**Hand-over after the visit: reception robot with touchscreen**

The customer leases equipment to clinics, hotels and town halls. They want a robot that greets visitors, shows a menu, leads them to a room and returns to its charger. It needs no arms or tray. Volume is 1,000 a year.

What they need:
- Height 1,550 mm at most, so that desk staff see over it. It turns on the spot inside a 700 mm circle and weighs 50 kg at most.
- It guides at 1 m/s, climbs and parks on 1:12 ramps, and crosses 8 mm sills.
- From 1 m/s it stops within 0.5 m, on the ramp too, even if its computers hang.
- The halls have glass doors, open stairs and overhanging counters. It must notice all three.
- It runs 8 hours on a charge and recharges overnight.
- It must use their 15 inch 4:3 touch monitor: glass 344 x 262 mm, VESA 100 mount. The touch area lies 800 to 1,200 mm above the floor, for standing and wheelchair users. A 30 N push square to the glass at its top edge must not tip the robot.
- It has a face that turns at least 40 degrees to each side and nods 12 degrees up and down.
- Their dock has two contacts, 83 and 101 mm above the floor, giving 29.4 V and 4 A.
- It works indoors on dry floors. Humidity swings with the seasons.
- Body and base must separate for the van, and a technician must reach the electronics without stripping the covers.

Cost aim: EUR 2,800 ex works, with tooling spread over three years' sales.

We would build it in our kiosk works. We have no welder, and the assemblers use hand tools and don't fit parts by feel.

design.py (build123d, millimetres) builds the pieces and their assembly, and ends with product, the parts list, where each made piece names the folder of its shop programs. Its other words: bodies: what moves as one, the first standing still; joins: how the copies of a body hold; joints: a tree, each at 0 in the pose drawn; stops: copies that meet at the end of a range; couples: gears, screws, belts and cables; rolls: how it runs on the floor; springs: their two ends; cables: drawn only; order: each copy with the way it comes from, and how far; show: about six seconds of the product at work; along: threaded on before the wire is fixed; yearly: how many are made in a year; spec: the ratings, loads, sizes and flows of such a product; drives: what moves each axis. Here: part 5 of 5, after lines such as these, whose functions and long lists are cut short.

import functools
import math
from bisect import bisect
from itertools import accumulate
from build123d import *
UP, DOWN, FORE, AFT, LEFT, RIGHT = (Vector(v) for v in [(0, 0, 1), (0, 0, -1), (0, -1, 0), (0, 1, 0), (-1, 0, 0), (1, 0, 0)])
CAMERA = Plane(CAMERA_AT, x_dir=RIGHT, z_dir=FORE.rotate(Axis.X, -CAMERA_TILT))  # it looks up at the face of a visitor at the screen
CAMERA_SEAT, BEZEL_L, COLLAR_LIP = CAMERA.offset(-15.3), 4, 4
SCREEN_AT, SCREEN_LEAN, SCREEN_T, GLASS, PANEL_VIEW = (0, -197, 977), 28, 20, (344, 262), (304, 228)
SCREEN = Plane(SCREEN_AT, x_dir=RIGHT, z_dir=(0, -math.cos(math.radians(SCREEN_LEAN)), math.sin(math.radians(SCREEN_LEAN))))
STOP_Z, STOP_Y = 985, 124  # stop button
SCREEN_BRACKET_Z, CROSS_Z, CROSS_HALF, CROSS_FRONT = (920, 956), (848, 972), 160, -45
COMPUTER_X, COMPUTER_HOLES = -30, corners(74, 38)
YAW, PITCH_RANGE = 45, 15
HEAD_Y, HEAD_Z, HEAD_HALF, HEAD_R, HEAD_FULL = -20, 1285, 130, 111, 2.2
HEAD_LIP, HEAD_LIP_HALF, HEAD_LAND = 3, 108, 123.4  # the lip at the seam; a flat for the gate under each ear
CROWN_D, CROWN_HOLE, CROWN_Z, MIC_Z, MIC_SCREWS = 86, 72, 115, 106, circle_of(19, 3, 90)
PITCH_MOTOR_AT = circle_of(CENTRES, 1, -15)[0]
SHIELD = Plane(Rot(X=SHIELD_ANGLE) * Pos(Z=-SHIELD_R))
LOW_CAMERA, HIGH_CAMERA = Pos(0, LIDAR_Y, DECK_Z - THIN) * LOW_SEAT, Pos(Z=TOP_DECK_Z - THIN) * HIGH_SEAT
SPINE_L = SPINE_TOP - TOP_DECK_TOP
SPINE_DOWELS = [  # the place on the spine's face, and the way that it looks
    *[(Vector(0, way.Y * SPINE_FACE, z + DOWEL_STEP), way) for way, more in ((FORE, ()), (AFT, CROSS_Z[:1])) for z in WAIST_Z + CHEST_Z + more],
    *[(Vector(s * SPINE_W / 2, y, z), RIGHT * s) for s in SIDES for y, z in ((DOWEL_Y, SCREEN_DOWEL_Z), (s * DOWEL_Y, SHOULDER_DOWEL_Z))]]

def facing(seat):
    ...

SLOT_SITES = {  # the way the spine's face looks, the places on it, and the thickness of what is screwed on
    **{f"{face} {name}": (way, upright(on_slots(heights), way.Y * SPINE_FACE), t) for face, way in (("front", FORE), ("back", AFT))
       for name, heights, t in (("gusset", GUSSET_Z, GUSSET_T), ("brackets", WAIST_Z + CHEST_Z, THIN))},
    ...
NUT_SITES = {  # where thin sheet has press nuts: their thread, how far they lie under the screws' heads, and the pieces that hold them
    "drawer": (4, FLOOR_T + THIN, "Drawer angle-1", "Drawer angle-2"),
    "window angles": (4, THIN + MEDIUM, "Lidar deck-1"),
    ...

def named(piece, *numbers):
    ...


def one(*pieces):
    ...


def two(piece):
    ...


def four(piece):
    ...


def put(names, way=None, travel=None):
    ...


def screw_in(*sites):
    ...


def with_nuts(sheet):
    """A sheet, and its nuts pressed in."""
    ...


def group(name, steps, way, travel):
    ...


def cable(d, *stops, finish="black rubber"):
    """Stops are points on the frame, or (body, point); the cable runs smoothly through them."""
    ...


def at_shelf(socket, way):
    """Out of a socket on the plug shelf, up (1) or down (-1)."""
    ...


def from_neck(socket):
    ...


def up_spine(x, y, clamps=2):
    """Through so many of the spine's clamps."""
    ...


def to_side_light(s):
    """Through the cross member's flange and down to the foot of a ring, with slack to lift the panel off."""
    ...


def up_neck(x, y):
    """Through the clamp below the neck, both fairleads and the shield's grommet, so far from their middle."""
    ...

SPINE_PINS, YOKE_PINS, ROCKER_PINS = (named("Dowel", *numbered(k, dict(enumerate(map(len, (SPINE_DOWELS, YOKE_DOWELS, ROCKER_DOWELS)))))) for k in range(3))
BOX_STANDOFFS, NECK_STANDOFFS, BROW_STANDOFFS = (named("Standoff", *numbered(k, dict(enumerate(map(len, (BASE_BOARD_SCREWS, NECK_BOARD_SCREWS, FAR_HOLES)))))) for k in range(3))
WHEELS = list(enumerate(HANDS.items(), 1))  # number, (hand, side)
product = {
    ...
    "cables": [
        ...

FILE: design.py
        cable(7, *at_shelf(0, 1), (-22, 48, 464), *up_spine(0, 0), (-24, 35, 838), (COMPUTER_X, 35, 859)),  # main computer's supply
        cable(4, *at_shelf(0, 1), (-18, 55, 464), *up_spine(2.5, 6), (60, 52, 840), (82, 58, 870), *from_neck("J1")[::-1]),  # neck board's supplies and bus
        cable(4, *at_shelf(0, 1), (-27, 54, 464), *up_spine(-4, 5), (-4, 76, 850), (-2, 70, 935), (0, 62, 975), (0, STOP_Y - 42, STOP_Z)),  # stop button
        cable(5, (-80, 52, 948), (-88, 68, 952), (-120, 58, 966), (-128, 21, 968), (-112, -30, 964), (-96, -70, 956), (-40, -100, 948), (-4, -140, 950), (0, -185, 970)),  # touch monitor
        cable(2.5, (-80, 52, 872), (-90, 64, 885), (-130, 48, 950), (-135, 21, 964), (-138, 2, 948), (-146, 0, 924), (-CROSS_HALF, 0, SCREEN_BRACKET_Z[0])),  # left speaker
        cable(2.5, (20, 52, 872), (30, 66, 885), (122, 58, 950), (135, 21, 964), (138, 2, 948), (146, 0, 924), (CROSS_HALF, 0, SCREEN_BRACKET_Z[0])),  # right speaker
        cable(2.5, *from_neck("J6"), (137, 52, 948), (134, 36, 972), (134, 18, 974), *to_side_light(1)),  # right side light
        cable(2.5, *from_neck("J7"), (58, 62, 945), (-20, 58, 962), (-120, 44, 976), (-134, 18, 974), *to_side_light(-1)),  # left side light
        cable(3, tuple(CAMERA_SEAT.from_local_coords((12, 0, 3.5))), (24, -78, 1119), (36, -81, 1096), (70, -50, 1062), (106, -16, 1044), (120, -4, 1004),
              (122, 14, 974), (118, 44, 970), (40, 66, 958), (20, 52, 948)),  # camera
        cable(3, *from_neck("J2"), (76, 56, 958), (50, 55, 1000), (10, 55, 1020), (0, 55, 1037)),  # yaw motor
        cable(3, *from_neck("J4"), (86, 54, 962), (52, 48, 1012), (33, 30, 1046), (32, 0, 1054), (24, -28, 1058), (4, -35, 1068), (0, -35, 1081)),  # yaw sensor
        cable(5, (-55, 52, 948), (-55, 66, 962), (-32, 62, 984), (-8, 48, 1000), *up_neck(-2, -3), ("neck", (-4, -4, 1236)), ("head", (0, -48, 1278)), ("head", (0, -76, HEAD_Z))),  # face display
        cable(3, (-5, 52, 948), (-6, 60, 962), (-8, 52, 984), (-5, 39, 1000), *up_neck(-3, 3.5), ("neck", (-2, 24, 1240)), ("head", (0, 48, 1300)), ("head", (0, -6, 1350)),
              ("head", (0, HEAD_Y, HEAD_Z + MIC_Z - 6))),  # microphones
        cable(3, *from_neck("J3"), (108, 58, 960), (56, 50, 980), (10, 38, 999), *up_neck(1.5, 4), ("neck", (-4, 24, 1228)), ("neck", (-30, 54, 1252)),
            ("neck", (-43, 40, 1271)),
              ("neck", (-41, 26, 1273)), ("neck", (-32, 23, 1273))),  # pitch motor

        cable(3, *from_neck("J5"), (98, 62, 960), (62, 56, 982), (13, 43, 1001), *up_neck(5, 0), ("neck", (10, -6, 1240)), ("neck", (0, -18, 1278)),
            ("neck", (-20, HEAD_Y, HEAD_Z))),  # pitch sensor
        cable(2.5, *from_neck("J8"), (118, 64, 958), (70, 64, 982), (12, 48, 1001), *up_neck(3.5, -4), ("neck", (14, -4, 1232)), ("head", (16, -6, 1330)),
            ("head", (70, -20, 1330)),
              ("head", (112, -20, 1300)), ("head", (127, -20, 1299)), ("head", (131, -20, 1302)), ("head", (131, -20, 1306))),  # right ear light
        cable(2.5, *[("head", p) for p in [(131, -18, 1306), (131, -18, 1302), (127, -18, 1299), (112, -16, 1302), (70, -16, 1334), (0, -24, 1340), (-70, -20, 1330), (-112, -20, 1300),
            (-127, -20, 1299), (-131, -20, 1302), (-131, -20, 1306)]]),  # left ear light
    ],
    "order": [
        put("Chassis plate-1"),
        put(four("Chassis post"), UP, 20), *screw_in("post feet"), put(two("Chassis grommet") + named("Cable clamp", 4, 5), UP, 20), *screw_in("drawer guides"),
        put(four("Buffer") + ["Battery pad-1"], DOWN, 20), *[step for name in two("Drawer angle") for step in group(name.lower(), with_nuts(name), DOWN, 20)], *screw_in("drawer angles"),
        put(named("Caster post", *range(1, 9)), DOWN, 25), *[put([f"Caster {part}-{n}" for part in ("plate", "fork", "wheel")], DOWN, 20) for n in (3, 4)], *screw_in("back casters"),
        *group("pivot", [put("Pivot shaft-1"), put("Hanger-1", LEFT, 80), put("Hanger-2", RIGHT, 80)], DOWN, 30), *screw_in("hangers", "pivot shaft"),
        *[step for n, (hand, s) in WHEELS for step in [
            *group(f"{hand} rocker", [
                put(f"Pivot block-{n}"), put(f"Bush-{2 * n - 1}", LEFT, 15), put(f"Bush-{2 * n}", RIGHT, 15), put(ROCKER_PINS[2 * n - 2:2 * n], UP, 10), put(f"Rocker-{n}", UP, 15), *screw_in(f"{hand} pivot"),
                put([f"Caster {part}-{n}" for part in ("plate", "fork", "wheel")], DOWN, 40), *screw_in(f"{hand} caster")], RIGHT * s, 120),
            put(f"Pivot clip-{n}", RIGHT * s, 10), put([f"Hub stator-{n}", f"Hub rotor-{n}", f"Tyre-{n}", *named("Hub bearing", 2 * n - 1, 2 * n)], RIGHT * s, 100),
            put(f"Axle clamp-{n}", DOWN, 90), *screw_in(f"{hand} clamp")]],
        put(two("Spring"), FORE, 45), put("Bumper-1", FORE, 130), *screw_in("bumper"), put(two("Bump switch"), UP, 20), *screw_in("bump switches"),
        *group("lidar deck", [
            *with_nuts("Lidar deck-1"), put(["Lower grommet-1", *two("Deck grommet")], UP, 20),
            *[step for n in (1, 2) for step in group(f"window angle {n}", [put(f"Window angle-{n}"), put(f"Long standoff-{n}", AFT, 20)], DOWN, 20)], *screw_in("window angles"),
            put("Slot floor-1", UP, 50), *screw_in("slot floor"), put("Lidar apron-1", UP, 40)], UP, 30),
        put("Left base cover-1", LEFT, 120), put("Right base cover-1", RIGHT, 120), *screw_in("base covers"),
        put(four("Slot post"), UP, 50),
        *group("top deck", [
            *with_nuts("Top deck-1"), put("Upper grommet-1", UP, 20), put(four("Dome post"), UP, 20), *screw_in("dome posts"), put("Slot ceiling-1", DOWN, 20), *screw_in("ceiling"),
            *group("brow sensors", [
                put("Camera bracket-1"), put(BROW_STANDOFFS, -facing(HIGH_CAMERA), 10), put(["Depth camera-1", *named("Drop sensor", 5, 6)], facing(HIGH_CAMERA), 20),
                *screw_in("high camera", "far sensors")], DOWN, 40), *screw_in("camera bracket")], UP, 20), *screw_in("top deck"),
        *group("lidar", [put("Lidar plate-1"), put("Lidar-1", UP, 20), *screw_in("lidar"), put("Depth camera-2", facing(LOW_CAMERA), 30), *screw_in("low camera")], DOWN, 200), *screw_in("lidar plate"),
        *group("battery", [put("Battery tray-1"), put("Battery-1", UP, 90)], DOWN, 120), *screw_in("battery"),
        *group("skirt", [put("Skirt-1"), put(four("Drop sensor") + ["Loom plug-1"], UP, 30), *screw_in("drop sensors")], DOWN, 120), *screw_in("skirt"),
        *group("front cover", [
            put("Front cover-1"), put("Sensor window-1", FORE, 40), put(named("Sonar", 3, 4) + ["Loom plug-2"], AFT, 80), put(one("Left base light", "Right base light") + two("Short LED strip"), UP, 30)],
            FORE, 110), *screw_in("window"),
        *group("drawer", [
            put("Control box-1"), put(BOX_STANDOFFS + named("Stud", 3, 4, 5, 6), DOWN, 15), put("Box grommet-1", UP, 20),
            *group("switch panel", [
                put("Switch panel-1"), *[step for n in (1, 2) for step in group(f"charging strip {n}", [put(f"Charging strip-{n}"), put(f"Stud-{n}", AFT, 15)], AFT, 30)],
                *screw_in("charging strips"), put(four("Nut M3"), FORE, 10), put(two("Lug"), FORE, 15), put(two("Wave washer"), FORE, 15), put(named("Nut M3", 5, 6), FORE, 15),
                put(two("Sonar"), AFT, 30)], AFT, 30),
            put(one("Power switch", "Release switch", "Fuse holder", "Charge fuse holder"), AFT, 50), put(two("Switch nut") + two("Fuse nut"), FORE, 40),
            put("Fan-1", FORE, 20), *screw_in("fan"), put(named("Nut M3", 7, 8, 9, 10), FORE, 10),
            put(one("Wheel driver", "Base board"), UP, 60), put(named("Nut M3", 11, 12, 13, 14), UP, 10), *screw_in("base board")], AFT, 380), *screw_in("drawer"),
        {"group": "dome", "steps": [put("Dome-1"), put("Brow-1", FORE, 60), put("Brow baffle-1", AFT, 60)]}, {"put": ["@dome"], "path": [[0, -9, 0], [0, 0, 130]]},
        put("Silver band-1", UP, 30), *screw_in("dome"), put(["Long LED strip-1", "Loom plug-3"], UP, 20),
        *group("spine", [
            put("Spine-1"), *[put([pin for pin, (_, looks) in zip(SPINE_PINS, SPINE_DOWELS) if looks == way], way, 10) for way in (FORE, AFT, LEFT, RIGHT)],
            put(named("T-nut", *range(1, sum(len(site[1]) for site in SLOT_SITES.values()) + 1)), UP, SPINE_L), put("Gusset-1", FORE, 20), put("Gusset-2", AFT, 20), *screw_in("front gusset", "back gusset"),
            put(two("Cable clamp"), AFT, 80)], UP, 150), *screw_in("gussets"),
        put("Plug shelf-1", AFT, 60), *screw_in("plug shelf"), put(["Body socket-1", *named("USB coupler", 1, 2, 3)], UP, 25), put(named("Switch nut", 3, 4, 5, 6), DOWN, 16),
        put("Shoulder angle-1", LEFT, 200), put("Shoulder angle-2", RIGHT, 200), *screw_in("left shoulder", "right shoulder"),
        put(two("Waist bracket") + two("Chest bracket"), FORE, 220), *screw_in("front brackets"),
        *group("neck", [
            *with_nuts("Shoulder plate-1"), put(two("Stop post"), UP, 30), *screw_in("yaw stops"), put("Camera-1", CAMERA.z_dir, 20), *screw_in("camera"),
            put("Neck housing-1", DOWN, 20), *screw_in("neck housing"),
            put(one("Yaw motor", "Yaw motor shaft"), DOWN, 60), put(one("Angle sensor", "Angle sensor shaft"), DOWN, 70), *screw_in("yaw units"), put(named("Pinion", 1, 3), UP, 40),
                *screw_in("yaw pinion", "yaw sensor"),
            *group("neck shaft", [
                put("Neck shaft-1"), put("Stop pin-1", FORE, 20), put([*YOKE_PINS, "Fairlead-2"], UP, 15), put("Fairlead-1", DOWN, 15), put("Yaw gear-1", DOWN, 70), *screw_in("yaw gear"),
                put(["Neck outer ring-2", "Neck inner ring-2"], DOWN, 50), put("Bearing spacer-1", DOWN, 45)], UP, 90),
            put(one("Neck outer ring", "Neck inner ring"), DOWN, 40), put("Circlip-1", DOWN, 35)], UP, 80),
        *screw_in("shoulder plate"),
        *group("waist front", [put("Waist front-1"), *[put(name, FORE, 40) for name in one("Waist insert", "Waist light", "Trim stem")]], FORE, 220),
        put("Chest front-1", FORE, 240), *screw_in("front shells"), put("Trim-1", FORE, 220),
        *group("screen", [
            put("Screen housing-1"), put(one("Touch glass", "Touch display"), SCREEN.z_dir, 30), put(one("Left screen bracket", "Right screen bracket"), AFT, 120), *screw_in("screen")], FORE, 260),
        *screw_in("left screen bracket", "right screen bracket"),
        *group("cross member", [
            *with_nuts("Cross member-1"), put(NECK_STANDOFFS, FORE, 80), put(two("Web grommet"), AFT, 20), put(one("Main computer", "Neck board"), AFT, 20),
                *screw_in("computer", "neck board"),
            put(one("Speaker", "Side grommet"), LEFT, 20), put(["Speaker-2", "Side grommet-2"], RIGHT, 20), *screw_in("left speaker", "right speaker")],
                AFT, 280), *screw_in("cross member"),
        *[step for name in NUT_SITES["back shells"][2:] for step in group(name.lower(), with_nuts(name), AFT, 220)], *screw_in("back brackets"), put("Cable clamp-3", AFT, 220),
        put("Computer plate-1", AFT, 220), *screw_in("computer plate"), put("Navigation computer-1", AFT, 220), *screw_in("navigation"),
        put("Waist back-1", AFT, 220),
        *group("chest back", [put("Chest back-1"), put("Stop button-1", AFT, 70), put("Stop nut-1", FORE, 130)], AFT, 240), *screw_in("back shells"),
        *[step for n, (hand, s) in WHEELS for step in [
            put(f"Side stripe-{n}", RIGHT * s, 80), put(f"Shoulder stripe-{n}", UP, 40),
            *group(f"{hand} side", [put(f"{hand.title()} side panel-1"), *[put(f"{piece}-{n}", RIGHT * s, 40) for piece in ("Side LED strip", "Side light")]], RIGHT * s, 90),
            *screw_in(f"{hand} panel")]],
        put("Collar liner-1", UP, 60), *screw_in("liner"),
        *group("collar", [put("Collar-1"), put(one("Camera bezel", "Camera glass"), CAMERA.z_dir, 25)], UP, 70),
        put("Neck sleeve-1", UP, 50),
        *[step for n, (hand, s) in WHEELS for step in group(f"{hand} cheek", [put(f"{hand.title()} yoke cheek-1"), put([f"Pitch outer ring-{n}", f"Pitch inner ring-{n}"], RIGHT * s, 15)], UP, 180)],
        *screw_in("yoke", "sleeve"), *group("shield", [*with_nuts("Neck shield-1"), put("Shield grommet-1", SHIELD.z_dir, 40)], UP, 140), *screw_in("left shield", "right shield"),
        put(one("Pitch motor", "Pitch motor shaft"), LEFT, 90), {"put": ["Pitch sensor-1"], "path": [[10, 0, 0], [0, 0, 50]]}, *screw_in("left cheek", "right cheek"),
            put("Pinion-2", RIGHT, 20), *screw_in("pitch pinion"),
        *group("face", [
            *with_nuts("Head frame-1"), {"put": ["Pitch gear-1"], "path": [[-5, 0, 0], [0, 90, 0]]}, *screw_in("pitch gear"), put("Face display-1", FORE, 20), *screw_in("face display"),
            *group("head front", [put("Head front-1"), put("Visor-1", FORE, 60)], FORE, 90), *screw_in("head front")], -Vector(0, *PITCH_MOTOR_AT).normalized(), 180),
        *group("left stub", [put("Stub shaft-1"), put("Magnet-1", RIGHT, 10)], LEFT, 110), put("Stub shaft-2", RIGHT, 110), *screw_in("left stub", "right stub"),
        {"put": ["Head back-1"], "path": [[0, HEAD_LIP, 0], [0, 130, 130]]}, *screw_in("head back"),
        *group("crown", [put("Crown cap-1"), put("Microphone gasket-1", DOWN, 20), put("Microphone ring-1", DOWN, 20), *screw_in("microphones")], UP, 30),
        *[step for n, (hand, s) in WHEELS for step in [
            put(f"Ear base-{n}", RIGHT * s, 90), *screw_in(f"{hand} ear"), *[put(name, RIGHT * s, 10) for name in (f"LED ring-{n}", f"Ear cap-{n}", f"Ear light-{n}")]]],
    ],
    "show": [
        {"move": {"roll": 400}, "seconds": 1.2},
        {"move": {"head yaw": 40, "head pitch": -12}, "seconds": 0.9},
        {"move": {"head yaw": -40, "head pitch": 0}, "seconds": 1.4},
        {"move": {"head yaw": 0, "head pitch": PITCH_RANGE}, "seconds": 0.8},
        {"move": {"head pitch": -8}, "seconds": 0.6},
        {"move": {"roll": 900, "head pitch": 0}, "seconds": 1.3},
    ],
    "spec": {"size": [431, None, 1400], "grams": 41000, "volts": 25.2, "watts": 60, "run_hours": 8,
             "loads": [{"on": "Touch glass-1", "newtons": 30, "way": list(-SCREEN.z_dir), "at": list(SCREEN.from_local_coords((0, GLASS[1] / 2 - 8, 0)))}]},
}
